**Background**

A palletising cell stacks full-length boards and shorter cartons in mixed order. Its robot needs a vacuum area gripper with suction cups that takes both without a change of tool. A vacuum source runs all the time at the far end of a hose.

**Goals**

- Lift 12 kg when the load covers the whole gripper, accelerating upward at 5 m/s², with a safety factor of two.
- Under the same conditions lift 5 kg cartons, 400 mm long and at least as wide as the gripper, placed anywhere along it.
- Spread the grip over at least 550 x 110 mm.
- Take up height differences of 15 mm.
- Grip and release on two 24 V outputs, at most 100 mA each, without waiting for the hose to empty or fill.
- Keep holding if the 24 V or the compressed air fails.

**Constraints**

- At most 720 mm long, 150 mm wide and 180 mm high without the hose; at most 6 kg.
- Vacuum source: 450 l/min at 0.25 bar below atmosphere, and up to 0.8 bar below when shut off. The hose is 5 m long, with 32 mm bore.
- Compressed air: 5.5 bar through 5 m of 6 mm tube.
- Electrical plug: M12, A-coded, IEC 61076-2-101.
- The robot's adapter plate has two rows of M6 screws, 98 mm apart. Its place along the gripper must be adjustable.
- A G1/8 port for a vacuum gauge.
- Carton dust and scraps are normal. Worn cups must be changed without tools.
- 400 a year, a mid-priced product. The maker is a small machine shop with three-axis mills and lathes. It can pay for only a few simple moulds, and one fitter assembles by hand.

The designer's answer:

## What the two loads ask for

The full load needs 2 x 12 x (9.81 + 5) = 355 N. The 5 kg carton needs 148 N, with part of the gripper sucking open air. Everything must work at 0.25 bar, yet the valve must also open against 0.8 bar.

## Many small cups, and what shuts the open ones

I use 33 bellows cups, 43 mm wide, in three rows 40 mm apart. Pitch is 54 mm, and the middle row is shifted by half of it. The lips span 610 x 123 mm.

The smallest opening between a cup's folds is about 27.7 mm, which gives 603 mm² x 0.025 N/mm² = 15 N. I count only 10.9 N a cup, so 33 cups hold 360 N. A 400 mm carton covers 19 to 21 cups, depending on its place: at least 207 N.

| Choice | Alternative, sized at the brief's limits | Why it loses |
|---|---|---|
| 33 small cups | One row of five 110 mm cups | A badly placed 400 mm carton fully covers only two of the five; if one of them loses its seal, the carton hangs by one end |
| Ball check valve and bypass at each cup | Plain 3 mm holes | Each passes about 56 l/min at 0.25 bar; 12 open cups take 670 of the 450 l/min |
| Same | 1.4 mm throttles alone, 12 l/min each | If a carton leaks 8 l/min a cup, (8/12)² = 44% of the vacuum is lost; 19 cups hold 115 N |
| Valve in the gripper | Valve at the source | The hose holds 4.0 l. Drawing out a quarter at 7.5 l/s costs 0.13 s a grip |
| Air-piloted valve | Direct solenoid | Loading the return spring takes 66 N x 10 mm = 0.66 J, or 0.28 s at 2.4 W without any loss |

A 5 mm steel ball lies in a 7 mm chamber under a 3 mm outlet. I estimate that it lifts once its cup draws 20 l/min. With all cups open each gets 450/33 = 13.6 l/min, so the balls should stay down. With a third covered, the other 22 get 20.5 l/min each and should just shut. But the source gives more than 450 l/min at the low vacuum of open cups, and from 33 x 20 = 660 l/min all balls lift. Its curve must be asked for and the lift measured before release; if all balls lift with the cups open, their chambers must be wider. The 1.4 mm bypass lets a covered cup grip even if its ball has already shut.

## A beam that is also the manifold

The body is a 600 x 130 x 56 mm extrusion. Three floor ribs, 9.5 mm wide and reaching 10 mm above the underside, hold the ball chambers and the blind threads for the cup strips. Two T-slots 98 mm apart hold sliding M6 nuts.

Bending is no issue. Half the load, 89 N at 150 mm, gives 13.4 N m. Roof and floor skins alone, 81 and 130 mm wide and 2 mm thick, offer about 290,000 mm⁴, so the stress stays below 2 MPa.

A rigid foam insert fills most of the cavity, so there is less air to draw out. Its channels leave about 110 mm² above each cup row's rib. Eleven cups' 150 l/min flows there at about 23 m/s.

## A valve that rests open

Losing power must not drop the load, so a spring opens the suction valve and air shuts it.

- **Opening:** the spring gives 84 N when shut. Vacuum holds the poppet with 0.08 x (515 - 50 for the rod) = 37 N, or 40 N if it reaches the seat lip's outer edge. I allow 20 N of drag, so at least 20 N remains.
- **Shutting:** the 22 mm piston, less its 8 mm rod, has 330 mm². At 5.5 bar, less a fifth for drag, it pulls with 145 N against 84 N.
- **Passage:** the open rubber face stands 9.7 mm off the lip. That gap has more area than the 25 mm bore has round the rod.

The blow-off valve rests shut. Its 16 mm head gives 201 x 0.55 x 0.8 = 88 N against a spring of 42 to 53 N. Supply air stands between an 8 mm land and a 7 mm seat, so it adds only about 6 N. A 1.6 mm throttle limits the pulse, so that pressure remains for the pilots behind 5 m of tube.

Both valves sit in one cartridge behind the control cover. It slides into the raw extrusion with 1 mm of play a side, and the hose socket's screws draw it up to the roof. The control cover therefore floats by 0.5 mm on its M5 screws.

## Pieces and how they are made

| Pieces | Material | Process and what it asks |
|---|---|---|
| Body | 6063-T6 | Extruded, sawn, ends milled, drilled; a solid block would weigh 11.8 kg |
| Control cover, far cover, plug block | 6061-T6 | Milled; 400 a year doesn't call for casting tools |
| Valve housing | 6061-T6 | Milled, hard anodised; each valve's guide bores are cut from the front in one set-up |
| Cups | Silicone | Moulded, 13,200 a year; the folds stretch off the core |
| Cup strips, hose socket | PA6-GF30 | Moulded with draft; strips of four and three cups make up eleven with two short moulds |
| Piston, bush, spool, blow-off disc | Brass C360 | Turned |
| Poppet; valve rod | 6061-T6; stainless 303 | Turned; rod also ground |
| Valve film and its tape | PET | Laser-cut |
| Cover gaskets, valve seals | NBR | Cut from sheet |
| Strip, socket and block gaskets | Sponge | Cut from sheet; collars or rims set the squeeze |
| Flow insert | Rigid foam | Profile cut to length |
| Vent plate; screen, pilot clamp | 5052-H32; stainless 304 | Laser-cut |
| Springs | Spring steel | Coiled |
| Board | FR4 | Etched, drilled and fitted with its parts |

Bought parts are the pilots, M12 plug, air fitting, balls, slot nuts, O-rings, dowels, light pipes, lead connectors, port plugs and screws.

## Air and wiring

The 32 mm socket takes the hose, and a screen with 2 mm holes keeps scraps out of it. Compressed air enters by a G1/8 fitting and reaches two 1 W pilot valves through channels in the control cover. Pin 2 switches suction off, pin 4 blows off and pin 3 is common. Short leads join the pilots to a board under the plug, with slack to lift the block and unplug them. The only cable outside is the robot's own cord to the plug.

## Building and servicing it

1. With the body upside down: balls, taped film, gaskets, strips.
2. Insert, slot nuts, far cover.
3. Cartridge on the bench: valves, control cover, pilots, plug block.
4. Cartridge into the body, then screen and socket; tighten the cover last.
5. Cups, with wetted stems.

Cups pull out by hand. The cartridge comes out with the control cover once the socket and the cover's four M5 screws are off.

## Check against the brief

| Target | Verdict |
|---|---|
| 12 kg, factor two | Met by calculation for a centred load: 360 N for 355 N, counting 10.9 of the calculated 15 N a cup; the pull test must give at least 10.8 N, or the cups need wider waists |
| 5 kg on a 400 mm carton | Met by calculation with sound seals: 207 N for 148 N; leaky board to be tested |
| 550 x 110 mm field | Met: 610 x 123 mm |
| 15 mm height difference | To be tested; about 20 mm expected |
| Two outputs, 100 mA | Met: about 45 mA each |
| No wait for the hose | Met: valve in the gripper; release time to be tested |
| Holds without 24 V or air | Met by calculation with greased O-rings, at least 20 N spare |
| 720 x 150 x 180 mm | Met: 638 x 130 x 160 mm |
| 6 kg | Expected met: planned at 4.4 kg, about 5.0 kg when the pieces are added up; to be weighed |
| Hose, air, plug, M6 rows, gauge port | Met; two gauge ports |
| Dust and scraps | To be tested: the screen guards only the hose and the source, not the balls and the valve seat |
| Cups without tools | Expected met; the pull by hand is to be tested |
| Mid price | Not costed; the pieces, four moulds (cup, two strips, hose socket) and the body's extrusion die are still to be priced |

Trade-offs, some of them still open:

- If a load covers less than a third of the cups, the balls may not shut and the vacuum falls.
- Fail-safe opening depends on greased O-rings. Dry ones may drag 55 N, and the spring has only 44 N left after the vacuum. A stronger spring, or a regreasing interval from an endurance test, must settle this.
- There is no vacuum reserve, so the source must keep running during a stop. If it fails or the hose tears, the load falls, so the gripper's manual, still to be written, must allow its use only in a cell with a fence whose gate stays locked, even without power, until the load is set down; clearing a stop then takes longer. Whether the buyer's cell has such a gate is yet to be asked.
- The balls are reached only by removing the strips and peeling off the film. If dust clogs them in the test, each cup needs a screen, which isn't in the model yet.
- The cover gaskets' squeeze depends on sheet thickness. On sheet over 2.1 mm the cartridge screws may stop just short of solid contact, so thicker sheet must be refused.

design.py (build123d, millimetres) builds the pieces and their assembly, and ends with product, the parts list, where each made piece names the folder of its shop programs. Its other words: bodies: what moves as one, the first standing still; joins: how the copies of a body hold; joints: a tree, each at 0 in the pose drawn; holds_by: the pair that keeps a setting, or hand, or load; stops: copies that meet at the end of a range; springs: their two ends; cables: drawn only; order: each copy with the way it comes from, and how far; show: about six seconds of the product at work; stands: false if it is held, hung or bolted down; mounted: what a wall, door or bench holds; part_of: the larger machine; carries: the load of its use; yearly: how many are made in a year; spec: the ratings, loads, sizes and flows of such a product; drives: what moves each axis; tools: tool points with their payload. Part 1 of 2:

FILE: design.py
"""Vacuum area gripper, size 640: 33 bellows cups, ball check valves, a normally open suction valve and a blow-off valve.

x lies across the beam, y along it from the control cover's outer face. Heights of the beam's pieces count from its underside.
"""
from collections import namedtuple
from math import cos, radians, sqrt, tan

from build123d import *


# ---- Holes and seals
Thread = namedtuple("Thread", "d pitch depth core drilled")
Gland = namedtuple("Gland", "at root width")
POINT_ANGLE, EDGE_BREAK, LEAD_IN, LEAD_ANGLE = 140, 0.3, 1, 30
LEAD_STEP = LEAD_IN * tan(radians(LEAD_ANGLE))
RING_LEAD = (EDGE_BREAK, EDGE_BREAK / tan(radians(LEAD_ANGLE)))  # at the inner steps that an O-ring passes
GASKET_T, GASKET_GAP, GASKET_INSET, GASKET_BULGE = 2, 1.5, 0.2, 0.8  # 50 Shore A, squeezed by 25%, by 14% on the thinnest sheet
SPONGE_T, SPONGE_GAP = 2, 1.3  # gaskets under plastics pieces, squeezed by 35%
CUT_PLAY = 0.3  # round what is cut from sheet
CLEAR = {2.5: 2.9, 3: 3.4, 4: 4.5, 5: 5.5}
G_EIGHTH = Thread(9.73, 0.907, 8, 8.8, 10)  # ISO 228 G1/8

# ---- Body
BODY_L, BODY_W, BODY_H, BODY_Z = 600, 130, 56, 51
TOP_R, BOTTOM_R = 8, 2.5
WALL = 2
SLOT_X, SLOT_MOUTH, SLOT_W, SLOT_DEPTH, SLOT_LIP = 49, 8.5, 17, 8, 2.5  # for M6 slot nuts with an 8 mm step
SIDE_Z, SIDE_MOUTH, SIDE_W, SIDE_DEPTH = 25.5, 10, 15, 6
RIB_PITCH, RIB_W, GUIDE_RIB_W, RIB_H = 20, 9.5, 5, 10  # three floor ribs hold the check valves, two between them stiffen it
RIBS = [(k * RIB_PITCH, GUIDE_RIB_W if k % 2 else RIB_W) for k in range(-2, 3)]
CORNER_X, CORNER_LOW, CORNER_HIGH, CORNER_BOSS = 59, 8.5, 43.5, 4.5
CORNER_SCREWS = [(s * CORNER_X, z) for s in (-1, 1) for z in (CORNER_LOW, CORNER_HIGH)]
CORNER_THREAD = Thread(5, 0.8, 13, 4.2, 15)
CAVITY_X, CAVITY_TOP, SLOT_UNDERSIDE = CORNER_X - CORNER_BOSS, BODY_H - WALL, BODY_H - SLOT_DEPTH - WALL
SLIDE_PLAY = 1  # a side, round the milled pieces that slide into the raw extrusion, which may stray by 0.5

# ---- End covers
COVER_T, FAR_T, COVER_CHAMFER, COVER_SLOT_R = 20, 15, 0.5, 2.2
BODY_Y = COVER_T + GASKET_GAP
FAR_Y = BODY_Y + BODY_L + GASKET_GAP
CORNER_SINK, CARTRIDGE_SINK = (9.5, 5.5), (8, 5)
CARTRIDGE_COLLAR_D = 6.5
FLOAT_HOLE = 6  # the control cover floats by 0.5 each way on its M5 screws, so that the cartridge finds the raw roof
CARTRIDGE_SCREWS = [(s * x, z) for s in (-1, 1) for x, z in ((36.5, 38.5), (47.5, 19.5))]
PAD_T, PAD_R = 4, 3  # the far cover's pilot
HOLLOWS, HOLLOW_SIZE, HOLLOW_DEPTH = [(x, 28) for x in (-38, 0, 38)], (26, 28, 6.5), 14  # they save weight in the far cover
GAUGE_XS, GAUGE_Z, GAUGE_D = (-RIB_PITCH, RIB_PITCH), 16, 5
GAUGE_DRILLED = BODY_H - GAUGE_Z + 3
PLATE_POINTS = [(-2, 18, 3), (37, 18, 3), (37, 27, 3), (23.5, 48.5, 3), (-2, 48.5, 3)]
PLATE_T, PLATE_SUNK = 3, 2.7
PLATE_SCREWS, PLATE_THREAD, PLATE_SINK = [(5, 32), (21, 32)], Thread(3, 0.5, 6.5, 2.5, 8), 6.8
BREATHERS, BREATHER_D = [(2.5, 44), (2.5, 25.5)], 2.5

# ---- Cups, strips and check valves
PITCH, ROW_X, CUPS_IN_ROW = 54, 2 * RIB_PITCH, 11
FIRST_CUP = (BODY_L - (CUPS_IN_ROW - 0.5) * PITCH) / 2
ROWS = [(-ROW_X, FIRST_CUP), (0, FIRST_CUP + PITCH / 2), (ROW_X, FIRST_CUP)]
CUPS = [(x, y + k * PITCH) for x, y in ROWS for k in range(CUPS_IN_ROW)]
LONG, SHORT = 4, 3  # cups on a strip
LONG_STRIPS = [(x, y + k * LONG * PITCH) for x, y in ROWS for k in range(2)]
SHORT_STRIPS = [(x, y + 2 * LONG * PITCH) for x, y in ROWS]
STRIP_SCREWS = sorted((x, y + (k + 0.5) * PITCH) for n, strips in ((LONG, LONG_STRIPS), (SHORT, SHORT_STRIPS)) for x, y in strips for k in range(n - 1))
STRIP_W, STRIP_H, STRIP_END, STRIP_DECK, STRIP_WALL, STRIP_RIB, DRAFT = 25, 8, 16, 3, 2, 1.6, 1
WELL_W, WELL_L, WELL_FLOOR, SEAT_D, HEAD_WELL_D, LATTICE_ANGLE = 20, 16, 2.5, 12, 8.5, 32
STRIP_THREAD, STRIP_PORT_D, STRIP_COLLAR_D = Thread(4, 0.7, 7.2, 3.3, 8.4), 15, 10
CUP_D, LIP_T, FOLD_TIP_D, WAIST_D, NECK_D, CUP_WALL = 43, 1, 46, 30, 18, 2.2  # nominal size 40; folds before rounding; the wall is measured radially
FOLD_ZS, WAIST_ZS, NECK_Z = (9.5, 25), (4.2, 17), 35
THROAT_D, THROAT_Z = 13, 30  # the top cone thickens toward the neck; it stands under vacuum, and the folds stack against it
STEM_D, BEAD_D, BEAD_H, CUP_BORE = 12.2, 13.4, 5, 7  # plug-in stem, wetted with soapy water for fitting
FILM_W, FILM_T, FILM_MARGIN, CLOVER_D, LOBE_D, LOBE_R = 109.8, 0.3, 0.5, 3, 2.6, 2.2
TAPE_T, TAPE_WINDOW = 0.1, 9
FILM_Z = -TAPE_T - FILM_T
STRIP_Z = BODY_Z + FILM_Z - SPONGE_GAP
CUP_H, CUP_STROKE = STRIP_Z - STRIP_H, 20
# A ball lifts at 20 l/min, half as much again as a cup's share of the source's 450 l/min, so only open cups are shut off.
# For that, the load covers a third of the cups at least.
BALL_D, CHAMBER_D, OUTLET_D, SEAT_ANGLE, BALL_LIFT = 5, 7, 3, 118, 3
BYPASS_AT, BYPASS_D, BYPASS_FILM_D = (0, 5.5), 1.4, 2.5  # beside the chamber: 12 l/min at 0.25 bar past a shut ball
BALL_Z = sqrt(BALL_D**2 - CLOVER_D**2) / 2 - TAPE_T
BALL_SEAT_Z = BALL_Z + BALL_LIFT + sqrt(BALL_D**2 - OUTLET_D**2) / 2
CHAMBER_DEPTH = BALL_SEAT_Z - (CHAMBER_D - OUTLET_D) / 2 / tan(radians(SEAT_ANGLE / 2))

# ---- Hose socket, for a hose of 32 mm bore and its clamp
SOCKET_Y, SOCKET_D, SOCKET_H, SOCKET_WALL, SOCKET_BLEND, SOCKET_DRAFT = 61, 32, 53, 2, 5, 0.5
FLANGE_W, FLANGE_L, FLANGE_T, FLANGE_R = 78, 84, 4, 4
SOCKET_SCREWS = [(x, y) for x in (-25, 25) for y in (-32, 32)]
SOCKET_THREAD = Thread(4, 0.7, 9.5, 3.3, 11)
PORT_D, SCREEN_D, SCREEN_T, MESH_D, MESH_PITCH = 26, 32, 0.5, 2, 2.8
SOCKET_RECESS_D, SOCKET_GASKET_BORE = 40, 29

# ---- Valve housing
HOUSING_W, HOUSING_BOTTOM, WING_T, WING_R = 72, 11.5, 15, 8.5
WING_TOP = SLOT_UNDERSIDE - SLIDE_PLAY
SEAT_Y, SEAT_BORE, PORT_DEPTH, HOUSING_L, FORK_W, FORK_Z = 82, 25, 35, 104, 38, 40
SEAT_LIP_D, SEAT_LIP_H, SEAT_MOAT = 26.6, 1, 5  # so narrow that the piston draws the rubber well onto it
RELIEF_AT, RELIEF_W, RELIEF_L, RELIEF_DEPTH = (-24.5, 58), 17, 40, 34  # saves weight on the idle side
CARTRIDGE_THREAD = Thread(4, 0.7, 10.5, 3.3, 12)
DOWELS, DOWEL_D, DOWEL_L, DOWEL_IN, DOWEL_HOLE, DOWEL_SLIP = [(-48.5, 32), (48.5, 35)], 3, 10, 5, 6, 3.1  # m6 in H7, shut in between two blind holes
PORT_GROOVE, SCREW_SEAL = (30, 35.4, 1.55), (8, 1.2)
SUCTION_AT, CYLINDER_D, CYLINDER_END, SUCTION_STROKE = (0, 33), 22, 30.5, 10
AIR_ROOM_D, AIR_ROOM_END, BUSH_D, GLAND_END, ROD_HOLE = 18, 36, 12, 45.2, 8.5
SIGNAL_AT, SIGNAL_Y, WAY_D = (-17, 24), 33.5, 3.5  # pilot air reaches the piston's rod side beyond its ring's track
BLOW_AT, BLOW_HEAD_D, BLOW_D, BLOW_STROKE = (23.5, 30), 16, 8, 3
BLOW_ROOM_D, BLOW_ROOM_END, BLOW_BORE_END, BLOW_SEAT_D, BLOW_SEAT_Y, BLOW_OUTLET_D = 14, 28, 44, 7, 52, 12.5
SUPPLY_Z, FEED_Y = 16.5, 39
FEED_AT = (BLOW_AT[0], SUPPLY_Z)
# The throttle holds blow-off to 110 l/min, so the pilots keep 4.5 bar behind 5 m of tube; the valves need 3.4.
THROTTLE_D, THROTTLE_MOUTH, THROTTLE_THREAD = 1.6, (BLOW_AT[0], FEED_Y, HOUSING_BOTTOM), Thread(3, 0.5, 4.8, 2.5, 5.6)
VENTS, VENT_Y, VENT_D = [(BLOW_AT[0], 45), (2.5, 27.5)], 20, 2.5  # of the blow-off and suction springs' rooms
PLUG_THREAD, PLUG_L, PLUG_SUNK = Thread(5, 0.8, 7, 4.2, 9), 5, 0.5
# Cross drillings, each shut by a set screw with sealant: mouth, direction, depth
CROSS_DRILLINGS = [
    ((BLOW_AT[0], VENT_Y, CAVITY_TOP), (0, 0, -1), CAVITY_TOP - BLOW_AT[1]),
    ((-HOUSING_W / 2, SIGNAL_Y, SIGNAL_AT[1]), (1, 0, 0), HOUSING_W / 2),
]

# ---- Moving valve parts
RUN_PLAY, PISTON_PLAY = 0.08, 0.15  # the housing's hard coat takes 0.025 of these
PISTON_T, PISTON_L, PISTON_HUB_D, HUB_D = 7, 17, 15, 12
PISTON_Y, PISTON_GLAND = CYLINDER_END - PISTON_L, Gland(PISTON_L - PISTON_T / 2, 18.6, 2.6)
ROD_D, ROD_L, STUD_L, ROD_RELIEF, ROD_RELIEF_R = 8, 50, 10, Gland(-1, 3.8, 2), 0.5
ROD_Y, ROD_THREAD = CYLINDER_END, Thread(5, 0.8, 11.5, 4.2, 13)
BUSH_L, BUSH_FLANGE_D, BUSH_FLANGE_T, BUSH_PRESS = 6, 15, 1.5, 0.03
POPPET_D, POPPET_T, SEAL_T, SEAL_SQUEEZE, SEAL_BORE, DRIVER_SLOT = 32, 4, 2, 0.3, 9, 1.5
POPPET_Y, SEAL_Y = ROD_Y + ROD_L, SEAT_Y + SUCTION_STROKE - SEAL_SQUEEZE
POPPET_HUB = SEAL_Y + SEAL_T - POPPET_Y
POPPET_GLAND = Gland(POPPET_HUB - SEAL_T / 2, SEAL_BORE, SEAL_T)
DISC_D, DISC_T, SPIGOT_D, SPIGOT_L, DISC_HOLE, BLOW_SEAL_D = 10, 4, 4.2, 1.8, 2.6, 9  # the blow-off valve's disc
BLOW_SEAL_Y = BLOW_SEAT_Y - SEAL_SQUEEZE
DISC_Y = BLOW_SEAL_Y + SEAL_T
SPOOL_Y, SPOOL_HEAD_T, SPOOL_LAND_END, SPOOL_NECK_D = 1, 6, 33.5, 5.5
SPOOL_L = DISC_Y - SPIGOT_L - SPOOL_Y
HEAD_GLAND, LAND_GLAND = Gland(3.5, 13.4, 2), Gland(30.5, 5.4, 2)  # squeezed by only 12%, for little drag; neither ring meets a port
BLOW_HEAD_END = SPOOL_Y + SPOOL_HEAD_T + BLOW_STROKE
SPRING_SEAT_D, SPRING_SEAT_DEPTH = 19.5, 4.5  # in the control cover
Spring = namedtuple("Spring", "outer wire coils free start end")
SUCTION_SPRING = Spring(19, 1.8, 6, 42, -SPRING_SEAT_DEPTH, CYLINDER_END - PISTON_T)  # 49 to 84 N; it opens against 39 N of vacuum and 20 N of drag
BLOW_SPRING = Spring(13.5, 1.4, 6, 32.5, SPOOL_Y + SPOOL_HEAD_T, BLOW_ROOM_END)  # 42 to 53 N; it shuts against 14 N of drag

# ---- Plug block, pilots and air ways in the control cover
BLOCK_X, BLOCK_Y, BLOCK_W, BLOCK_T, BLOCK_H, BLOCK_R = -18, 10.5, 32, 19, 13, 1
BLOCK_SCREWS, BLOCK_SINK, SMALL_THREAD = [(-12.5, 6), (12.5, -6)], (5, 2.7), Thread(2.5, 0.45, 7, 2.05, 8)
WINDOW_X, WINDOW_Z, WINDOW_D, LENS_D = 7, 3.7, 2, 2.6
BLOCK_ROOF, BLOCK_WALL, BLOCK_BOSS, BLOCK_ROOM_R = 3.5, 1.9, 3, 2.2
BLOCK_SKIRT, REBATE_R, BLOCK_GASKET_LIP = 0.8, 1.6, 1  # the skirt stands on the cover, round the gasket
M12_D, M12_PITCH, M12_H, M12_HEX, M12_NUT_H, M12_CORD_THREAD, M12_PIN_CIRCLE = 12, 1, 18, 16, 5, (9, 16), 5  # IEC 61076-2-101, A-coded
M12_HOLE, M12_COLLAR, M12_COLLAR_T = 12.2, 15, 1.5  # the room's walls keep the collar from turning
M12_GROOVE = (14.6, 0.75)  # in the collar, for its O-ring
BOARD_T, BOARD_Z, HEADER_X, HEADER_PITCH, HEADER_H, LEAD_PLUG_OUT = 1, 5, 8, 1.25, 4.2, 1.3
LEAD_D, LEAD_BEND_R, LEAD_LOOP_R = 0.8, 3, 4
FITTING_X, SUPPLY_D, SUPPLY_DRILLED = 12, 6, BODY_H - SUPPLY_Z + 2
PILOT_X, PILOT_POCKET = 7.5, (26, 11, 9)
PILOT_XS = (BLOCK_X + PILOT_X, BLOCK_X - PILOT_X)  # suction, blow-off
PILOT_TOP = BODY_H - PILOT_POCKET[2]
PILOT_BORE = [(10, 18), (8.5, 24), (6.5, PILOT_TOP - SUPPLY_Z + 1.5)]  # cavity of a 10 mm cartridge valve
# From the nose up: inlet, lower ring, outlet, upper ring, exhaust, and the coil ring, which keeps the air from the electrics
PILOT_GLANDS = {"Pilot coil ring": Gland(13.5, 8.4, 1.4), "Pilot upper ring": Gland(20, 6.9, 1.4), "Pilot lower ring": Gland(26.5, 4.9, 1.4)}
PILOT_OUT_Z, EXHAUST_Z, PILOT_WAY_D, WAY_ASIDE = SIGNAL_AT[1], 30.5, 1.6, 3
PILOT_INLETS = [(x, SUPPLY_Z) for x in PILOT_XS]
PILOT_OUTLETS = [(x - WAY_ASIDE, PILOT_OUT_Z) for x in PILOT_XS]
PILOT_EXHAUSTS = [(PILOT_XS[0] - WAY_ASIDE, EXHAUST_Z), (PILOT_XS[1] + WAY_ASIDE, EXHAUST_Z)]
CLAMP_W, CLAMP_L, CLAMP_T = 9, 10, 1.5
CHANNEL_W, SIGNAL_W, SUPPLY_DEPTH, SIGNAL_DEPTH, BREATHER_DEPTH = 3, 2, 5, 2, 1
SUPPLY_CHANNEL = [PILOT_INLETS[1], FEED_AT]
# To the suction piston; to the blow-off head; and both exhausts, which leave by the suction spring's room and the vent plate
SIGNAL_CHANNELS = [
    [PILOT_OUTLETS[0], SIGNAL_AT],
    [PILOT_OUTLETS[1], (PILOT_OUTLETS[1][0], 32.5), (-12, 49), (10, 49), (20, 35)],
    [PILOT_EXHAUSTS[1], (-8, EXHAUST_Z)],
]
# Islands on the cover stand in the gasket's windows: they back its webs, and it goes on one way round only
ISLANDS = [
    [(30, 12, 1), (39.5, 12, 1), (39.5, 27.5, 8), (53, 27.5, 1), (53, 44, 1), (44.5, 44, 1), (44.5, 30.5, 6), (36.5, 30.5, 1), (36.5, 24, 3), (30, 18, 1)],
    [(-31.5, 12, 1), (-39.5, 12, 1), (-39.5, 27.5, 8), (-53, 27.5, 1), (-53, 44, 1), (-44.5, 44, 1), (-44.5, 30.5, 6), (-34, 30.5, 1), (-34, 21, 3), (-31.5, 18, 1)],
    [(30, 46.5, 1), (36, 46.5, 1), (36, 52, 1), (24, 52, 1)],
    [(-36, 46.5, 1), (-28.5, 46.5, 3), (-28.5, 40, 1), (-16.5, 52, 1), (-36, 52, 1)],
]
BULGE_AT, BULGE_D = (-16.5, 37), 2.5  # room for the rubber where the webs meet
# Slots (ends, width) where the vent and the suction piston's air cross the gasket; the rubber spreads into them and leaves the ways open
WAY_SLOTS = [([(24, 44.5), (18.5, 49)], 5), ([(-14, SIGNAL_AT[1]), (-22, SIGNAL_AT[1])], 4)]

# ---- Flow insert
INSERT_PLAY = 0.6
INSERT_L = BODY_L + GASKET_GAP - PAD_T - HOUSING_L - INSERT_PLAY
GROOVE_W, GROOVE_TOP, CROWN_W, CROWN_TOP = 11, 15, 7, 23  # the insert's stepped channels

# ---- Slot nuts, where they have been pushed
NUT_L, NUT_W, NUT_T, NUT_STEP_W, NUT_STEP_H = 20, 14, 4.5, 8, 2
NUTS = [(-SLOT_X, y) for y in (199, 279, 361, 437)] + [(SLOT_X, y) for y in (199, 279, 354, 556)]

AIR_BAR, PAYLOAD_KG, HOLDING_N = 5.5, 12, 360  # it holds so much with all cups covered, at 0.25 bar below the atmosphere
UP, DOWN, BACK, FRONT = (0, 0, 1), (0, 0, -1), (0, 1, 0), (0, -1, 0)
ON_BASE = (Align.CENTER, Align.CENTER, Align.MIN)
HANGING = (Align.CENTER, Align.CENTER, Align.MAX)


# ================================================================ Features
def across(y):
    """The beam's cross-section plane at y; it looks toward the control end."""
    return Plane.XZ.offset(-y)


def outline(points):
    """A face through corners (u, v) or (u, v, radius)."""
    with BuildSketch() as sketch:
        with BuildLine():
            Polyline(*[p[:2] for p in points], close=True)
        make_face()
        for radius in sorted({p[2] for p in points if len(p) > 2}):
            corners = [Vector(p[:2]) for p in points if p[2:] == (radius,)]
            fillet([v for v in sketch.vertices() if any((Vector(v) - c).length < 1e-4 for c in corners)], radius)
    return sketch.sketch


def both_sides(half):
    return half + [(-p[0], *p[1:]) for p in reversed(half)]


def grown(sketch, by):
    with BuildSketch() as result:
        add(sketch)
        offset(amount=by)
    return result.sketch


def prism(sketch, y0, y1, mode=Mode.ADD):
    """Extrudes a cross-section along the beam."""
    extrude(across(y0) * sketch, y1 - y0, dir=BACK, mode=mode)


def turned(points, mode=Mode.ADD):
    """Revolves corners (radius, z) about z."""
    revolve(Plane.XZ * outline(points), Axis.Z, mode=mode)


def holes(mouths, way, steps, point=POINT_ANGLE, lead=None):
    """Cuts stepped holes [(diameter, depth), ...]; lead is the mouth's chamfer (width, depth)."""
    corners, top = [(0, 0)], 0
    for d, depth in steps:
        corners += [(d / 2, top), (d / 2, depth)]
        top = depth
    corners.append((0, top + steps[-1][0] / 2 / tan(radians(point / 2))))
    if lead:
        corners[1:2] = [(steps[0][0] / 2 + lead[0], 0), (steps[0][0] / 2, lead[1])]
    with BuildPart() as tool:
        turned(corners)
    add([Plane(mouth, z_dir=way) * tool.part for mouth in mouths], mode=Mode.SUBTRACT)


def tapped(mouths, way, thread):
    holes(mouths, way, [(thread.d, thread.depth), (thread.core, thread.drilled)])


def at_y(points, y):
    return [(x, y, z) for x, z in points]


def at_z(points, z, centre=(0, 0)):
    return [(centre[0] + x, centre[1] + y, z) for x, y in points]


def channel(points, width=CHANNEL_W):
    with BuildSketch() as sketch:
        for a, b in zip(points, points[1:]):
            SlotCenterPoint((Vector(a) + Vector(b)) / 2, b, width)
    return sketch.sketch


def groove(gland, outer, *radius):
    """Cuts a groove into a round piece; a radius rounds its root."""
    low, high = gland.at - gland.width / 2, gland.at + gland.width / 2
    turned([(gland.root / 2, low, *radius), (outer / 2, low), (outer / 2, high), (gland.root / 2, high, *radius)], Mode.SUBTRACT)


def driver_slot(z, length=HUB_D):
    """Cuts a screwdriver's slot into the end face at z."""
    with BuildSketch(Plane.XY.offset(z)) as sketch:
        SlotOverall(length, DRIVER_SLOT)
    extrude(sketch.sketch, DRIVER_SLOT, both=True, mode=Mode.SUBTRACT)


def hexagon(flats, z0, z1, mode=Mode.SUBTRACT):
    with BuildSketch(Plane.XY.offset(z0)) as sketch:
        RegularPolygon(flats / 2, 6, major_radius=False)
    extrude(sketch.sketch, z1 - z0, mode=mode)


# ================================================================ Sections
def roof_half(slot_r):
    """The top corner and the T-slot of one side."""
    lip, floor = BODY_H - SLOT_LIP, BODY_H - SLOT_DEPTH
    flank = [(SLOT_MOUTH / 2, BODY_H, 0.6), (SLOT_MOUTH / 2, lip, 0.6), (SLOT_W / 2, lip, slot_r), (SLOT_W / 2, floor, slot_r)]
    return [(BODY_W / 2, BODY_H, TOP_R)] + [(SLOT_X + u, z, r) for u, z, r in both_sides(flank)]


def cover_section():
    return outline(both_sides([(BODY_W / 2, 0, BOTTOM_R)] + roof_half(COVER_SLOT_R)))


def cover_feet():
    """The corners beyond the screws' centres bear on the body, and so set the gasket's squeeze."""
    with BuildSketch() as sketch:
        add(cover_section())
        with Locations((0, (CORNER_LOW + CORNER_HIGH) / 2)):
            Rectangle(2 * CORNER_X, 2 * BODY_H, mode=Mode.SUBTRACT)
            Rectangle(2 * BODY_W, CORNER_HIGH - CORNER_LOW, mode=Mode.SUBTRACT)
    return sketch.sketch


def gasket_section():
    """A cover gasket's outline, which passes inside the feet, the corner screws and the slots."""
    side, foot, low, high = BODY_W / 2 - GASKET_INSET, CORNER_X - CUT_PLAY, CORNER_LOW + CUT_PLAY, CORNER_HIGH - CUT_PLAY
    slot, floor = SLOT_X - SLOT_W / 2 - GASKET_INSET, BODY_H - SLOT_DEPTH - GASKET_INSET
    notch = [(x, SIDE_Z + v) for v, x in both_sides([(-SIDE_W / 2, side), (-SIDE_W / 2, BODY_W / 2 - SIDE_DEPTH)])]
    with BuildSketch() as sketch:
        add(outline(both_sides([(foot, GASKET_INSET), (foot, low), (side, low), *notch, (side, high), (foot, high), (foot, floor),
                                (slot, floor, COVER_SLOT_R), (slot, BODY_H - GASKET_INSET)])))
        with Locations(CORNER_SCREWS):
            Circle(CLEAR[5] / 2, mode=Mode.SUBTRACT)
    return sketch.sketch


def body_section():
    side, inner = BODY_W / 2, BODY_W / 2 - WALL
    flank = [(-SIDE_MOUTH / 2, side), (-SIDE_MOUTH / 2, inner), (-SIDE_W / 2, inner), (-SIDE_W / 2, side - SIDE_DEPTH)]
    side_slot = [(x, SIDE_Z + v, 0.6) for v, x in both_sides(flank)]
    ribs = [(x + u * width / 2, z, 1) for x, width in RIBS for u, z in ((-1, WALL), (-1, RIB_H), (1, RIB_H), (1, WALL)) if x + u > 0]
    back, low, high = inner - SIDE_DEPTH, SIDE_Z - SIDE_W / 2 - WALL, SIDE_Z + SIDE_W / 2 + WALL
    slot_wall = SLOT_X - SLOT_W / 2 - WALL
    cavity = ribs + [
        (CAVITY_X, WALL, 1), (CAVITY_X, CORNER_LOW + CORNER_BOSS, 4), (inner, CORNER_LOW + CORNER_BOSS, 1),
        (inner, low, 1), (back, low, 2), (back, high, 2), (inner, high, 1),
        (inner, CORNER_HIGH - CORNER_BOSS, 1), (CAVITY_X, CORNER_HIGH - CORNER_BOSS, 4), (CAVITY_X, SLOT_UNDERSIDE, 0.6),
        (slot_wall, SLOT_UNDERSIDE, 2), (slot_wall, CAVITY_TOP, 1),
    ]
    with BuildSketch() as sketch:
        add(outline(both_sides([(side, 0, BOTTOM_R)] + side_slot + roof_half(1))))
        add(outline(both_sides(cavity)), mode=Mode.SUBTRACT)
        with Locations(CORNER_SCREWS):
            Circle(CORNER_THREAD.core / 2, mode=Mode.SUBTRACT)
    return sketch.sketch


def pad_section():
    x = CAVITY_X - SLIDE_PLAY
    return outline(both_sides([(x, RIB_H + SLIDE_PLAY, PAD_R), (x, SLOT_UNDERSIDE - SLIDE_PLAY, PAD_R)]))


def far_hollows():
    with BuildSketch() as sketch:
        with Locations(HOLLOWS):
            RectangleRounded(*HOLLOW_SIZE)
    return sketch.sketch


def cover_stands():
    """What stands through the control gasket: islands and collars, which bear on the valve housing, and the rim of the spring's seat."""
    with BuildSketch() as sketch:
        add([outline(points) for points in ISLANDS])
        with Locations(CARTRIDGE_SCREWS):
            Circle(CARTRIDGE_COLLAR_D / 2)
        with Locations(SUCTION_AT):
            Circle(CYLINDER_D / 2)
    return sketch.sketch


def insert_section():
    flank = [(-GROOVE_W / 2, WALL), (-GROOVE_W / 2, GROOVE_TOP), (-CROWN_W / 2, GROOVE_TOP), (-CROWN_W / 2, CROWN_TOP)]
    grooves = [(x + u, z, 0.8) for x, _ in RIBS for u, z in both_sides(flank) if x + u > 0]
    side, shoulder, neck = CAVITY_X - INSERT_PLAY, SLOT_UNDERSIDE - INSERT_PLAY, SLOT_X - SLOT_W / 2 - WALL - INSERT_PLAY
    return outline(both_sides(grooves + [(side, WALL, 2), (side, shoulder, 2), (neck, shoulder, 2), (neck, CAVITY_TOP - INSERT_PLAY, 2)]))


def housing_plan():
    wing, half = CAVITY_X - SLIDE_PLAY, HOUSING_W / 2
    return outline(both_sides([(wing, 0), (wing, WING_T, 3), (half, WING_T, WING_R), (half, HOUSING_L, 3)]))


def housing_relief():
    with BuildSketch(Plane.XY.offset(HOUSING_BOTTOM)) as sketch:
        with Locations(RELIEF_AT):
            SlotOverall(RELIEF_L, RELIEF_W, rotation=90)
    return sketch.sketch


def block_plan():
    return outline(both_sides([(BLOCK_W / 2, s * BLOCK_T / 2, BLOCK_R) for s in (-1, 1)]))


def block_rebate():
    return outline(both_sides([(BLOCK_W / 2 - BLOCK_SKIRT, s * (BLOCK_T / 2 - BLOCK_SKIRT), REBATE_R) for s in (-1, 1)]))


def block_room():
    x, y = BLOCK_W / 2 - BLOCK_WALL, BLOCK_T / 2 - BLOCK_WALL
    boss_x, boss_y = BLOCK_SCREWS[1][0] - BLOCK_BOSS, BLOCK_SCREWS[1][1] + BLOCK_BOSS
    half = [(boss_x, -y), (boss_x, boss_y), (x, boss_y), (x, y)]
    return outline([(s * u, s * v, BLOCK_ROOM_R) for s in (1, -1) for u, v in half])


def pilot_pocket():
    with BuildSketch(Plane.XY.offset(BODY_H)) as sketch:
        with Locations((BLOCK_X, BLOCK_Y)):
            SlotOverall(*PILOT_POCKET[:2])
    return sketch.sketch


def strip_plan(cups):
    return outline(both_sides([(STRIP_W / 2, -STRIP_END, 3), (STRIP_W / 2, (cups - 1) * PITCH + STRIP_END, 3)]))


def strip_places(cups):
    """A strip's cup seats, and the screws between them."""
    return [(0, k * PITCH) for k in range(cups)], [(0, (k + 0.5) * PITCH) for k in range(cups - 1)]


# ================================================================ Beam
def make_body():
    with BuildPart() as body:
        prism(body_section(), 0, BODY_L)
        for y, way in ((0, BACK), (BODY_L, FRONT)):
            holes(at_y(CORNER_SCREWS, y), way, [(CORNER_THREAD.d, CORNER_THREAD.depth)], point=180)
        # Ball chambers; the outlet's edge is the seat
        holes(at_z(CUPS, 0), UP, [(CHAMBER_D, CHAMBER_DEPTH)], point=SEAT_ANGLE)
        holes(at_z(CUPS, 0), UP, [(OUTLET_D, RIB_H + 1)])
        # The bypass lies clear of the ball: a covered cup grips even if its ball has shut, and on a tight load the ball drops again
        holes(at_z(CUPS, 0, BYPASS_AT), UP, [(BYPASS_D, RIB_H + 1)])
        tapped(at_z(STRIP_SCREWS, 0), UP, STRIP_THREAD)
        # Vacuum port with the screen's recess
        holes([(0, SOCKET_Y, BODY_H)], DOWN, [(SCREEN_D + 2 * CUT_PLAY, SCREEN_T), (PORT_D, WALL + 1)], point=180)
        holes(at_z(SOCKET_SCREWS, BODY_H, (0, SOCKET_Y)), DOWN, [(CLEAR[4], WALL + 1)])
    return body.part


def make_control_cover():
    with BuildPart() as cover:
        prism(cover_section(), 0, COVER_T)
        chamfer(cover.faces().sort_by(Axis.Y)[0].edges(), COVER_CHAMFER)
        # Feet bear on the body, and set the gasket's squeeze with the islands and collars
        prism(cover_feet(), COVER_T, BODY_Y)
        prism(cover_stands(), COVER_T, BODY_Y)
        holes(at_y([SUCTION_AT], BODY_Y), FRONT, [(SPRING_SEAT_D, SPRING_SEAT_DEPTH)], point=180, lead=(EDGE_BREAK, EDGE_BREAK))
        holes(at_y(CORNER_SCREWS, 0), BACK, [CORNER_SINK, (FLOAT_HOLE, BODY_Y)])
        holes(at_y(CARTRIDGE_SCREWS, 0), BACK, [CARTRIDGE_SINK, (CLEAR[4], BODY_Y)])
        holes(at_y(DOWELS, BODY_Y), FRONT, [(DOWEL_SLIP, DOWEL_HOLE)], lead=(EDGE_BREAK, EDGE_BREAK))
        # The spring rooms breathe, and the pilots exhaust, through grooves under the vent plate
        prism(grown(outline(PLATE_POINTS), CUT_PLAY), 0, PLATE_SUNK, Mode.SUBTRACT)
        tapped(at_y(PLATE_SCREWS, PLATE_SUNK), BACK, PLATE_THREAD)
        for ends in zip(BREATHERS, VENTS):
            prism(channel(ends), PLATE_SUNK, PLATE_SUNK + BREATHER_DEPTH, Mode.SUBTRACT)
        holes(at_y(VENTS, 0), BACK, [(VENT_D, COVER_T)])
        # Air inlet
        tapped([(FITTING_X, BLOCK_Y, BODY_H)], DOWN, G_EIGHTH)
        holes([(FITTING_X, BLOCK_Y, BODY_H)], DOWN, [(SUPPLY_D, SUPPLY_DRILLED)])
        # Pilot cavities under the plug block
        extrude(pilot_pocket(), -PILOT_POCKET[2], mode=Mode.SUBTRACT)
        holes([(x, BLOCK_Y, PILOT_TOP) for x in PILOT_XS], DOWN, PILOT_BORE, lead=RING_LEAD)
        (_, coil_end), (step, step_end), (stem, _) = PILOT_BORE
        holes([(x, BLOCK_Y, PILOT_TOP - coil_end) for x in PILOT_XS], DOWN, [(step, step_end - coil_end)], SEAT_ANGLE, RING_LEAD)
        holes([(x, BLOCK_Y, PILOT_TOP - step_end) for x in PILOT_XS], DOWN, [(stem, 2 * LEAD_IN)], lead=(LEAD_STEP, LEAD_IN))
        tapped([(BLOCK_X, BLOCK_Y, PILOT_TOP)] + at_z(BLOCK_SCREWS, BODY_H, (BLOCK_X, BLOCK_Y)), DOWN, SMALL_THREAD)
        # Air ways in the inner face, closed by the gasket and the valve housing
        prism(channel(SUPPLY_CHANNEL), COVER_T - SUPPLY_DEPTH, COVER_T, Mode.SUBTRACT)
        for points in SIGNAL_CHANNELS:
            prism(channel(points, SIGNAL_W), COVER_T - SIGNAL_DEPTH, BODY_Y, Mode.SUBTRACT)
        holes([(FITTING_X, COVER_T, SUPPLY_Z)], FRONT, [(WAY_D, COVER_T - BLOCK_Y)])
        holes(at_y(PILOT_INLETS + PILOT_OUTLETS + PILOT_EXHAUSTS, COVER_T), FRONT, [(PILOT_WAY_D, COVER_T - BLOCK_Y)])
    return cover.part


def make_far_cover():
    with BuildPart() as cover:
        prism(cover_section(), 0, FAR_T)
        prism(pad_section(), -PAD_T, 0)
        faces = cover.faces().sort_by(Axis.Y)
        chamfer(faces[0].edges() + faces[-1].edges(), COVER_CHAMFER)
        prism(cover_feet(), -GASKET_GAP, 0)
        prism(far_hollows(), -PAD_T, HOLLOW_DEPTH - PAD_T, Mode.SUBTRACT)
        holes(at_y(CORNER_SCREWS, FAR_T), FRONT, [CORNER_SINK, (CLEAR[5], FAR_T + GASKET_GAP)])
        # Gauge ports; they open into two of the insert's channels
        ports = [(x, FAR_T / 2, BODY_H) for x in GAUGE_XS]
        tapped(ports, DOWN, G_EIGHTH)
        holes(ports, DOWN, [(SUPPLY_D, GAUGE_DRILLED)])
        holes([(x, -PAD_T, GAUGE_Z) for x in GAUGE_XS], BACK, [(GAUGE_D, PAD_T + FAR_T / 2)])
    return cover.part


def make_control_gasket():  # slots and windows leave only webs round the air ways, narrow enough for the screws to squeeze
    openings = [(CARTRIDGE_SCREWS, CARTRIDGE_COLLAR_D + 2 * GASKET_BULGE), ([FEED_AT], WAY_D),
                ([SUCTION_AT], CYLINDER_D + 2 * LEAD_STEP), ([BLOW_AT], BLOW_HEAD_D + 2 * LEAD_STEP), ([BULGE_AT], BULGE_D)]
    with BuildPart() as gasket:
        with BuildSketch():
            add(gasket_section())
            add([grown(outline(points), GASKET_BULGE) for points in ISLANDS], mode=Mode.SUBTRACT)
            add([channel(SUPPLY_CHANNEL)] + [channel(points, SIGNAL_W) for points in SIGNAL_CHANNELS], mode=Mode.SUBTRACT)
            add([channel(ends, width) for ends, width in WAY_SLOTS], mode=Mode.SUBTRACT)
            for places, d in openings:
                with Locations(places):
                    Circle(d / 2, mode=Mode.SUBTRACT)
        extrude(amount=GASKET_T)
    return gasket.part


def make_far_gasket():
    with BuildPart() as gasket:
        with BuildSketch():
            add(gasket_section())
            add(grown(pad_section(), GASKET_INSET), mode=Mode.SUBTRACT)
        extrude(amount=GASKET_T)
    return gasket.part


def make_vent_plate():
    with BuildPart() as plate:
        extrude(outline(PLATE_POINTS), PLATE_T)
        with Locations(at_z(PLATE_SCREWS, PLATE_T)):
            CounterSinkHole(CLEAR[3] / 2, PLATE_SINK / 2, counter_sink_angle=90)
        with Locations(at_z(BREATHERS, PLATE_T)):
            Hole(BREATHER_D / 2)
    return plate.part


def make_flow_insert():  # leaves little air to draw out, and props roof and floor against the vacuum
    with BuildPart() as insert:
        prism(insert_section(), 0, INSERT_L)
    return insert.part


# ================================================================ Hose socket
def socket_bore():
    """Corners of the gasket's recess and the bore, from the flange up; both widen downward for draft."""
    recess, top = SOCKET_RECESS_D / 2, SOCKET_D / 2 - SOCKET_WALL
    return [(recess + EDGE_BREAK, 0), (recess, SPONGE_GAP, 0.5), (top + SOCKET_H * tan(radians(SOCKET_DRAFT)), SPONGE_GAP, 0.5), (top, SOCKET_H)]


def make_hose_socket():
    root = SOCKET_D / 2 + (SOCKET_H - FLANGE_T) * tan(radians(SOCKET_DRAFT))
    with BuildPart() as socket:
        with BuildSketch():
            RectangleRounded(FLANGE_W, FLANGE_L, FLANGE_R)
        extrude(amount=FLANGE_T, taper=DRAFT)
        fillet(socket.faces().sort_by(Axis.Z)[-1].edges(), 0.6)
        foot = root + SOCKET_BLEND + 1
        turned([(0, 0), (foot, 0), (foot, FLANGE_T), (root, FLANGE_T, SOCKET_BLEND), (SOCKET_D / 2, SOCKET_H, 0.8), (0, SOCKET_H)])
        turned([(0, 0), *socket_bore(), (0, SOCKET_H)], Mode.SUBTRACT)
        with Locations(at_z(SOCKET_SCREWS, FLANGE_T)):
            Hole(CLEAR[4] / 2)
    return socket.part


def make_socket_gasket():  # it also holds the screen down
    with BuildPart() as gasket:
        Cylinder(SOCKET_RECESS_D / 2 - CUT_PLAY, SPONGE_T, align=ON_BASE)
        Hole(SOCKET_GASKET_BORE / 2)
    return gasket.part


def make_filter_screen():
    grid = [Vector((i + j / 2) * MESH_PITCH, j * MESH_PITCH * sqrt(3) / 2) for j in range(-5, 6) for i in range(-7, 8)]
    with BuildPart() as screen:
        with BuildSketch():
            Circle(SCREEN_D / 2)
            with Locations([p for p in grid if p.length < PORT_D / 2]):
                Circle(MESH_D / 2, mode=Mode.SUBTRACT)
        extrude(amount=SCREEN_T)
    return screen.part


# ================================================================ Cups and strips
def cup_outside():
    """Corners of the cup's outer skin, from the lip's edge to the stem's tip."""
    lip, crest, waist = CUP_D / 2, FOLD_TIP_D / 2, WAIST_D / 2
    bead = CUP_H + WELL_FLOOR
    return [
        (lip, 0), (lip, LIP_T), (waist, WAIST_ZS[0], 0.6), (crest, FOLD_ZS[0], 2.4), (waist, WAIST_ZS[1], 1), (crest, FOLD_ZS[1], 2.6),
        (NECK_D / 2, NECK_Z, 3), (NECK_D / 2, CUP_H), (STEM_D / 2, CUP_H), (STEM_D / 2, bead),
        (BEAD_D / 2, bead), (BEAD_D / 2, bead + 0.8), (SEAT_D / 2 - 0.5, bead + BEAD_H),
    ]


def cup_inside():
    """Corners of its inner skin, from the lip to the stem's tip"""
    crest, waist = FOLD_TIP_D / 2 - CUP_WALL, WAIST_D / 2 - CUP_WALL
    return [
        (CUP_D / 2 - 1, 0), (waist, WAIST_ZS[0] - 0.2, 1.8), (crest, FOLD_ZS[0], 1), (waist, WAIST_ZS[1], 2.4), (crest, FOLD_ZS[1], 1),
        (THROAT_D / 2, THROAT_Z, 2), (THROAT_D / 2, NECK_Z, 3), (CUP_BORE / 2, CUP_H - 1, 3), (CUP_BORE / 2, CUP_H + WELL_FLOOR + BEAD_H),
    ]


def make_cup():  # 55 Shore A
    with BuildPart() as cup:
        turned(cup_outside() + cup_inside()[::-1])
    return cup.part


def cup_strip(cups):
    seats, screws = strip_places(cups)
    rim, boss, reach = STRIP_W / 2 - STRIP_WALL, HEAD_WELL_D / 2 + STRIP_RIB, (PITCH - WELL_L) / 2 - STRIP_WALL
    slope, rib = tan(radians(LATTICE_ANGLE)), STRIP_RIB / 2 / cos(radians(LATTICE_ANGLE))
    beyond = (STRIP_END + WELL_L / 2) / 2
    end_pocket = outline(both_sides([(y * slope - rib, y, 1) for y in (boss, reach)]))
    side_pocket = outline([(x, s * (x - rib) / slope, 0.6) for x, s in ((boss, -1), (rim, -1), (rim, 1), (boss, 1))])
    with BuildPart() as strip:
        extrude(strip_plan(cups), -STRIP_H, taper=DRAFT)
        # Cored from below; crossed ribs tie each screw's boss to the rim
        with BuildSketch(Plane.XY.offset(-STRIP_H)):
            with Locations(screws):
                Circle(HEAD_WELL_D / 2)
                with PolarLocations(0, 2):
                    add([end_pocket, side_pocket])
            with Locations((0, -beyond), (0, seats[-1][1] + beyond)):
                RectangleRounded(2 * rim, STRIP_END - WELL_L / 2 - 2 * STRIP_WALL, 1)
        extrude(amount=STRIP_H - STRIP_DECK, taper=DRAFT, mode=Mode.SUBTRACT)
        # The cup's bead springs open in a well above its seat
        with BuildSketch(Plane.YX):
            with Locations([(y, x) for x, y in seats]):
                RectangleRounded(WELL_L, WELL_W, 2.5)
        extrude(amount=STRIP_H - WELL_FLOOR, taper=DRAFT, mode=Mode.SUBTRACT)
        holes(at_z(seats, -STRIP_H), UP, [(SEAT_D, WELL_FLOOR)], lead=(0.5, 0.5))
        # Collars take the screws' force past the gasket
        with BuildSketch():
            with Locations(screws):
                Circle(STRIP_COLLAR_D / 2)
        extrude(amount=SPONGE_GAP, taper=DRAFT)
        holes(at_z(screws, SPONGE_GAP), DOWN, [(CLEAR[4], SPONGE_GAP + STRIP_DECK)])
    return strip.part


def strip_gasket(cups):
    seats, screws = strip_places(cups)
    with BuildPart() as gasket:
        with BuildSketch():
            add(grown(strip_plan(cups), -GASKET_INSET))
            with Locations(seats):
                Circle(STRIP_PORT_D / 2, mode=Mode.SUBTRACT)
            with Locations(screws):
                Circle(STRIP_COLLAR_D / 2 + CUT_PLAY, mode=Mode.SUBTRACT)
        extrude(amount=SPONGE_T)
    return gasket.part


def make_long_strip():
    return cup_strip(LONG)


def make_short_strip():
    return cup_strip(SHORT)


def make_long_gasket():
    return strip_gasket(LONG)


def make_short_gasket():
    return strip_gasket(SHORT)


def clover():
    """Three tongues carry the ball, and the air passes through the lobes between them."""
    with BuildSketch() as sketch:
        Circle(CLOVER_D / 2)
        with PolarLocations(LOBE_R, 3):
            Circle(LOBE_D / 2)
    return sketch.sketch


def film_plan(opening):
    """The film's or its tape's outline, with that opening at each cup."""
    with BuildSketch() as sketch:
        with Locations((0, BODY_L / 2)):
            RectangleRounded(FILM_W, BODY_L - 2 * FILM_MARGIN, 2)
        with Locations(CUPS):
            add(opening, mode=Mode.SUBTRACT)
        with Locations(STRIP_SCREWS):
            Circle(CLEAR[4] / 2, mode=Mode.SUBTRACT)
    return sketch.sketch


def make_valve_film():  # plain film, dry on both faces
    with BuildSketch() as opening:
        add(clover())
        with Locations(BYPASS_AT):
            Circle(BYPASS_FILM_D / 2)
    with BuildPart() as film:
        extrude(film_plan(opening.sketch), FILM_T)
    return film.part


def make_film_tape():  # the film's double-sided adhesive; its windows keep the glue 1 mm clear of each ball's chamber
    with BuildPart() as tape:
        extrude(film_plan(channel([(0, 0), BYPASS_AT], TAPE_WINDOW)), TAPE_T)
    return tape.part


# ================================================================ Valve cartridge
def make_valve_housing():
    with BuildPart() as housing:
        extrude(Plane.XY.offset(HOUSING_BOTTOM) * housing_plan(), CAVITY_TOP - HOUSING_BOTTOM)
        with Locations((0, HOUSING_L, CAVITY_TOP)):  # lead-in under the body's roof
            Box(HOUSING_W, LEAD_IN * sqrt(2), LEAD_IN * sqrt(2), rotation=(45, 0, 0), mode=Mode.SUBTRACT)
        extrude(housing_relief(), RELIEF_DEPTH, mode=Mode.SUBTRACT)
        # The wings pass under the top slots
        with Locations([(s * HOUSING_W, 0, WING_TOP) for s in (-1, 1)]):
            Box(HOUSING_W, HOUSING_L, BODY_H, align=ON_BASE, mode=Mode.SUBTRACT)
        # Behind the seat, two arms carry the rear socket screws and keep the insert off the poppet
        plenum = [(HOUSING_W, 0), (HOUSING_W, FORK_Z), (FORK_W / 2, FORK_Z), (FORK_W / 2, BODY_H)]
        prism(outline(both_sides(plenum)), SEAT_Y, HOUSING_L, Mode.SUBTRACT)
        # Suction valve: cylinder, air room, bush seat, seat with its lip, and vacuum port
        cylinder = [(CYLINDER_D, CYLINDER_END), (AIR_ROOM_D, AIR_ROOM_END), (BUSH_D, GLAND_END), (ROD_HOLE, SOCKET_Y)]
        holes(at_y([SUCTION_AT], 0), BACK, cylinder, lead=(LEAD_STEP, LEAD_IN))
        holes(at_y([SUCTION_AT], AIR_ROOM_END), BACK, [(BUSH_D, LEAD_IN)], lead=RING_LEAD)
        holes(at_y([SUCTION_AT], SEAT_Y), FRONT, [(SEAT_BORE, SEAT_Y - SOCKET_Y)], point=180, lead=(EDGE_BREAK, EDGE_BREAK))
        with BuildSketch(across(SEAT_Y)):
            with Locations(SUCTION_AT):
                Circle(SEAT_LIP_D / 2 + SEAT_MOAT)
                Circle(SEAT_LIP_D / 2, mode=Mode.SUBTRACT)
        extrude(amount=SEAT_LIP_H, mode=Mode.SUBTRACT)
        holes([(0, SOCKET_Y, CAVITY_TOP)], DOWN, [(PORT_D, PORT_DEPTH)], point=180)
        with BuildSketch(Plane.XY.offset(CAVITY_TOP)):
            with Locations((0, SOCKET_Y)):
                Circle(PORT_GROOVE[1] / 2)
                Circle(PORT_GROOVE[0] / 2, mode=Mode.SUBTRACT)
        extrude(amount=-PORT_GROOVE[2], mode=Mode.SUBTRACT)
        # Blow-off valve; the outlet's flat floor is its seat
        spool_bore = [(BLOW_HEAD_D, BLOW_HEAD_END), (BLOW_ROOM_D, BLOW_ROOM_END), (BLOW_D, BLOW_BORE_END)]
        holes(at_y([BLOW_AT], 0), BACK, spool_bore, lead=(LEAD_STEP, LEAD_IN))
        holes(at_y([BLOW_AT], BLOW_ROOM_END), BACK, [(BLOW_D, LEAD_IN)], lead=RING_LEAD)
        holes(at_y([BLOW_AT], SEAT_Y), FRONT, [(BLOW_OUTLET_D, SEAT_Y - BLOW_SEAT_Y), (BLOW_SEAT_D, SEAT_Y - BLOW_BORE_END)])
        # Feed with its throttle, the suction piston's air way, and the vent
        holes(at_y([FEED_AT], 0), BACK, [(WAY_D, FEED_Y + WAY_D / 2)])
        holes([THROTTLE_MOUTH], UP, [(THROTTLE_D, BLOW_AT[1] - HOUSING_BOTTOM)])
        tapped([THROTTLE_MOUTH], UP, THROTTLE_THREAD)
        holes(at_y([SIGNAL_AT], 0), BACK, [(WAY_D, SIGNAL_Y)])
        holes(at_y(VENTS[:1], 0), BACK, [(VENT_D, VENT_Y)])
        for mouth, way, depth in CROSS_DRILLINGS:
            tapped([mouth], way, PLUG_THREAD._replace(drilled=depth))
        # Fastenings
        tapped(at_y(CARTRIDGE_SCREWS, 0), BACK, CARTRIDGE_THREAD)
        holes(at_y(DOWELS, 0), BACK, [(DOWEL_D, DOWEL_HOLE)], lead=(EDGE_BREAK, EDGE_BREAK))
        socket_screws = at_z(SOCKET_SCREWS, CAVITY_TOP, (0, SOCKET_Y))
        tapped(socket_screws, DOWN, SOCKET_THREAD)
        holes(socket_screws, DOWN, [SCREW_SEAL], point=180)
    return housing.part


def solid_round(profile):
    """Revolves a profile whose ends are closed to the axis."""
    turned([(0, profile[0][1]), *profile, (0, profile[-1][1])])


def piston_profile():
    r, hub, front = (CYLINDER_D - PISTON_PLAY) / 2, PISTON_HUB_D / 2, PISTON_L - PISTON_T
    return [(r - EDGE_BREAK, PISTON_L), (r, PISTON_L - EDGE_BREAK), (r, front + EDGE_BREAK), (r - EDGE_BREAK, front),
            (hub, front), (hub, LEAD_IN), (hub - LEAD_IN, 0)]


def make_piston():  # its hub guides the spring; air on the rod's side shuts the valve
    with BuildPart() as piston:
        solid_round(piston_profile())
        groove(PISTON_GLAND, CYLINDER_D)
        tapped([(0, 0, PISTON_L)], DOWN, ROD_THREAD)
        driver_slot(0)
    return piston.part


def rod_end_profile():
    r, stud = (ROD_D - RUN_PLAY) / 2, ROD_THREAD.d / 2
    return [(stud - 0.6, -STUD_L), (stud, 0.6 - STUD_L), (stud, 0), (r - LEAD_STEP, 0), (r, LEAD_IN)]


def make_valve_rod():
    end = rod_end_profile()
    with BuildPart() as rod:
        solid_round(end + [(r, ROD_L - z) for r, z in reversed(end)])
        for at in (ROD_RELIEF.at, ROD_L - ROD_RELIEF.at):
            groove(ROD_RELIEF._replace(at=at), ROD_D, ROD_RELIEF_R)
    return rod.part


def bush_profile():
    r, flange = (BUSH_D + BUSH_PRESS) / 2, BUSH_FLANGE_D / 2
    return [(r - EDGE_BREAK, BUSH_L), (r, BUSH_L - LEAD_IN), (r, 0), (flange, 0), (flange, -BUSH_FLANGE_T)]


def make_rod_bush():  # pressed in to its flange; its end closes the rod seal's gland
    with BuildPart() as bush:
        solid_round(bush_profile())
        holes([(0, 0, -BUSH_FLANGE_T)], UP, [(ROD_D, BUSH_FLANGE_T + BUSH_L)], lead=(EDGE_BREAK, EDGE_BREAK))
    return bush.part


def poppet_profile():
    r, hub, top = POPPET_D / 2, HUB_D / 2, POPPET_HUB + POPPET_T
    return [(ROD_D / 2, 0), (hub, POPPET_T), (hub, POPPET_HUB), (r, POPPET_HUB), (r, top - LEAD_IN), (r - LEAD_IN, top)]

def make_poppet():
    with BuildPart() as poppet:
        solid_round(poppet_profile())
        groove(POPPET_GLAND, HUB_D)
        tapped([(0, 0, 0)], UP, ROD_THREAD)
        driver_slot(POPPET_HUB + POPPET_T)
    return poppet.part


def make_poppet_seal():  # 70 Shore A, stretched over the poppet's hub into its groove, and bonded to the disc
    with BuildPart() as seal:
        Cylinder(POPPET_D / 2, SEAL_T, align=ON_BASE)
        Hole(SEAL_BORE / 2)
    return seal.part


def spool_profile():
    head, land, neck = (BLOW_HEAD_D - 2 * RUN_PLAY) / 2, (BLOW_D - RUN_PLAY) / 2, SPOOL_NECK_D / 2
    return [(neck - EDGE_BREAK / 2, SPOOL_L), (neck, SPOOL_L - EDGE_BREAK), (neck, SPOOL_LAND_END), (land - LEAD_STEP, SPOOL_LAND_END),
            (land, SPOOL_LAND_END - LEAD_IN), (land, SPOOL_HEAD_T), (head, SPOOL_HEAD_T), (head, EDGE_BREAK), (head - EDGE_BREAK, 0)]


def make_blow_off_spool():  # supply air stands round the neck, balanced between the land and the disc
    with BuildPart() as spool:
        solid_round(spool_profile())
        for gland in (HEAD_GLAND, LAND_GLAND):
            groove(gland, BLOW_HEAD_D)
        tapped([(0, 0, SPOOL_L)], DOWN, SMALL_THREAD)
        driver_slot(0, BLOW_D)
    return spool.part


def disc_profile():
    r, spigot = DISC_D / 2, SPIGOT_D / 2
    return [(spigot - EDGE_BREAK / 3, -SPIGOT_L), (spigot, EDGE_BREAK - SPIGOT_L), (spigot, 0), (r, 0), (r, DISC_T - EDGE_BREAK), (r - EDGE_BREAK, DISC_T)]


def make_blow_off_disc():  # screwed to the spool's end, on which its spigot stops
    with BuildPart() as disc:
        solid_round(disc_profile())
        holes([(0, 0, DISC_T)], DOWN, [(DISC_HOLE, DISC_T + SPIGOT_L)])
    return disc.part


def make_blow_off_seal():  # 70 Shore A, bonded to the disc and pinched under the spool's end
    with BuildPart() as seal:
        Cylinder(BLOW_SEAL_D / 2, SEAL_T, align=ON_BASE)
        Hole(SPIGOT_D / 2)
    return seal.part


def coil_spring(spring):
    with BuildPart() as coil:
        Cylinder(spring.outer / 2, spring.end - spring.start, align=ON_BASE)
        Hole(spring.outer / 2 - spring.wire)
    return coil.part


def make_suction_spring():
    return coil_spring(SUCTION_SPRING)


def make_blow_off_spring():
    return coil_spring(BLOW_SPRING)


# ================================================================ Pilots and electrics
def make_plug_block():
    with BuildPart() as block:
        extrude(block_plan(), BLOCK_H)
        chamfer(block.faces().sort_by(Axis.Z)[-1].edges(), EDGE_BREAK)
        extrude(block_room(), BLOCK_H - BLOCK_ROOF, mode=Mode.SUBTRACT)
        extrude(block_rebate(), SPONGE_GAP, mode=Mode.SUBTRACT)
        holes([(0, 0, BLOCK_H)], DOWN, [(M12_HOLE, BLOCK_ROOF)])
        holes(at_z(BLOCK_SCREWS, BLOCK_H), DOWN, [BLOCK_SINK, (CLEAR[2.5], BLOCK_H)])
        # Light pipes close the windows and show the LEDs
        holes([(s * WINDOW_X, -BLOCK_T / 2, WINDOW_Z) for s in (-1, 1)], BACK, [(WINDOW_D, 2 * BLOCK_WALL)])
    return block.part


def make_block_gasket():  # it also seals round the block's screws
    with BuildPart() as gasket:
        with BuildSketch():
            add(block_rebate())
            add(grown(block_room(), -BLOCK_GASKET_LIP), mode=Mode.SUBTRACT)
            with Locations(BLOCK_SCREWS):
                Circle(CLEAR[2.5] / 2, mode=Mode.SUBTRACT)
        extrude(amount=SPONGE_T)
    return gasket.part


def make_pilot_clamp():
    with BuildPart() as clamp:
        with BuildSketch():
            RectangleRounded(CLAMP_W, CLAMP_L, 1)
            Circle(CLEAR[2.5] / 2, mode=Mode.SUBTRACT)
        extrude(amount=CLAMP_T)
    return clamp.part


M12_PINS = [tuple(Vector(M12_PIN_CIRCLE / 2, 0).rotate(Axis.Z, 45 + 90 * k))[:2] for k in range(4)]  # 1 to 4, seen from above
HEADER_PINS = [(s * HEADER_X, t * HEADER_PITCH / 2) for s in (-1, 1) for t in (-1, 1)]
M12_PIN_HOLE, HEADER_PIN_HOLE = 1.2, 0.5


def make_board():  # it hangs parts side down in the plug block
    with BuildPart() as board:
        with BuildSketch():
            add(grown(block_room(), -CUT_PLAY))
            mirror(about=Plane.YZ, mode=Mode.REPLACE)
            for pins, d in ((M12_PINS, M12_PIN_HOLE), (HEADER_PINS, HEADER_PIN_HOLE)):
                with Locations(pins):
                    Circle(d / 2, mode=Mode.SUBTRACT)
        extrude(amount=BOARD_T, dir=UP)
    return board.part


# ================================================================ Bought parts
def make_m12_plug():  # it goes into the block from inside, with the board on it
    r, board, (low, high) = M12_D / 2, BOARD_Z + BOARD_T - BLOCK_H, M12_CORD_THREAD
    with BuildPart() as plug:
        hexagon(M12_COLLAR, -BLOCK_ROOF - M12_COLLAR_T, -BLOCK_ROOF, Mode.ADD)
        turned([(0, board), (4, board), (4, -BLOCK_ROOF), (r, -BLOCK_ROOF), (r, M12_NUT_H), (r - 0.8, M12_NUT_H), (r - 0.8, low - 1), (r, low),
                (r, high), (r - 0.8, high + 1), (r - 0.8, M12_H), (4.4, M12_H), (4.4, 8), (0, 8)])
        turned([(u, -BLOCK_ROOF - v) for u, v in ((r, 0), (M12_GROOVE[0] / 2, 0), (M12_GROOVE[0] / 2, M12_GROOVE[1]), (r, M12_GROOVE[1]))], Mode.SUBTRACT)
        with Locations(at_z(M12_PINS, board - 2)):
            Cylinder(0.5, M12_H - board - 1, align=ON_BASE)
        with Locations((0, 4.2, 8)):  # coding key, between pins 1 and 2
            Box(1.4, 1.2, 8, align=ON_BASE)
    return plug.part


def make_plug_nut():
    with BuildPart() as nut:
        hexagon(M12_HEX, 0, M12_NUT_H, Mode.ADD)
        turned([(M12_HEX / 2 - 0.5, M12_NUT_H), (M12_HEX / 2 + 2, M12_NUT_H - 2), (M12_HEX / 2 + 2, M12_NUT_H)], Mode.SUBTRACT)
        Hole(M12_D / 2)
    return nut.part


def make_light_pipe():  # sealed in with clear adhesive
    r = WINDOW_D / 2 - 0.03
    with BuildPart() as pipe:
        turned([(0, -3), (r - EDGE_BREAK, -3), (r, EDGE_BREAK - 3), (r, 0), (LENS_D / 2, 0), (LENS_D / 2, 0.4, EDGE_BREAK), (0, 0.4)])
    return pipe.part


def make_lead_socket():  # Molex PicoBlade 53047-0210
    with BuildPart() as header:
        Box(3.2, 4.25, HEADER_H, align=ON_BASE)
        with Locations((0, 0, 1.2)):
            Box(2.4, 3.4, HEADER_H, align=ON_BASE, mode=Mode.SUBTRACT)
        with Locations((1.4, 0, 2.2)):  # keyway
            Box(1, 1.2, HEADER_H, align=ON_BASE, mode=Mode.SUBTRACT)
        with GridLocations(0, HEADER_PITCH, 1, 2):
            Cylinder(0.2, 2.3, align=HANGING)
    return header.part


def make_lead_plug():  # Molex PicoBlade 51021-0200
    with BuildPart() as plug:
        Box(3.2, 4.25, LEAD_PLUG_OUT, align=ON_BASE)
        Box(2.44, 3.44, HEADER_H - 1.2, align=HANGING)  # friction lock
        with Locations((1.3, 0)):  # key
            Box(0.6, 1, 1.8, align=HANGING)
    return plug.part
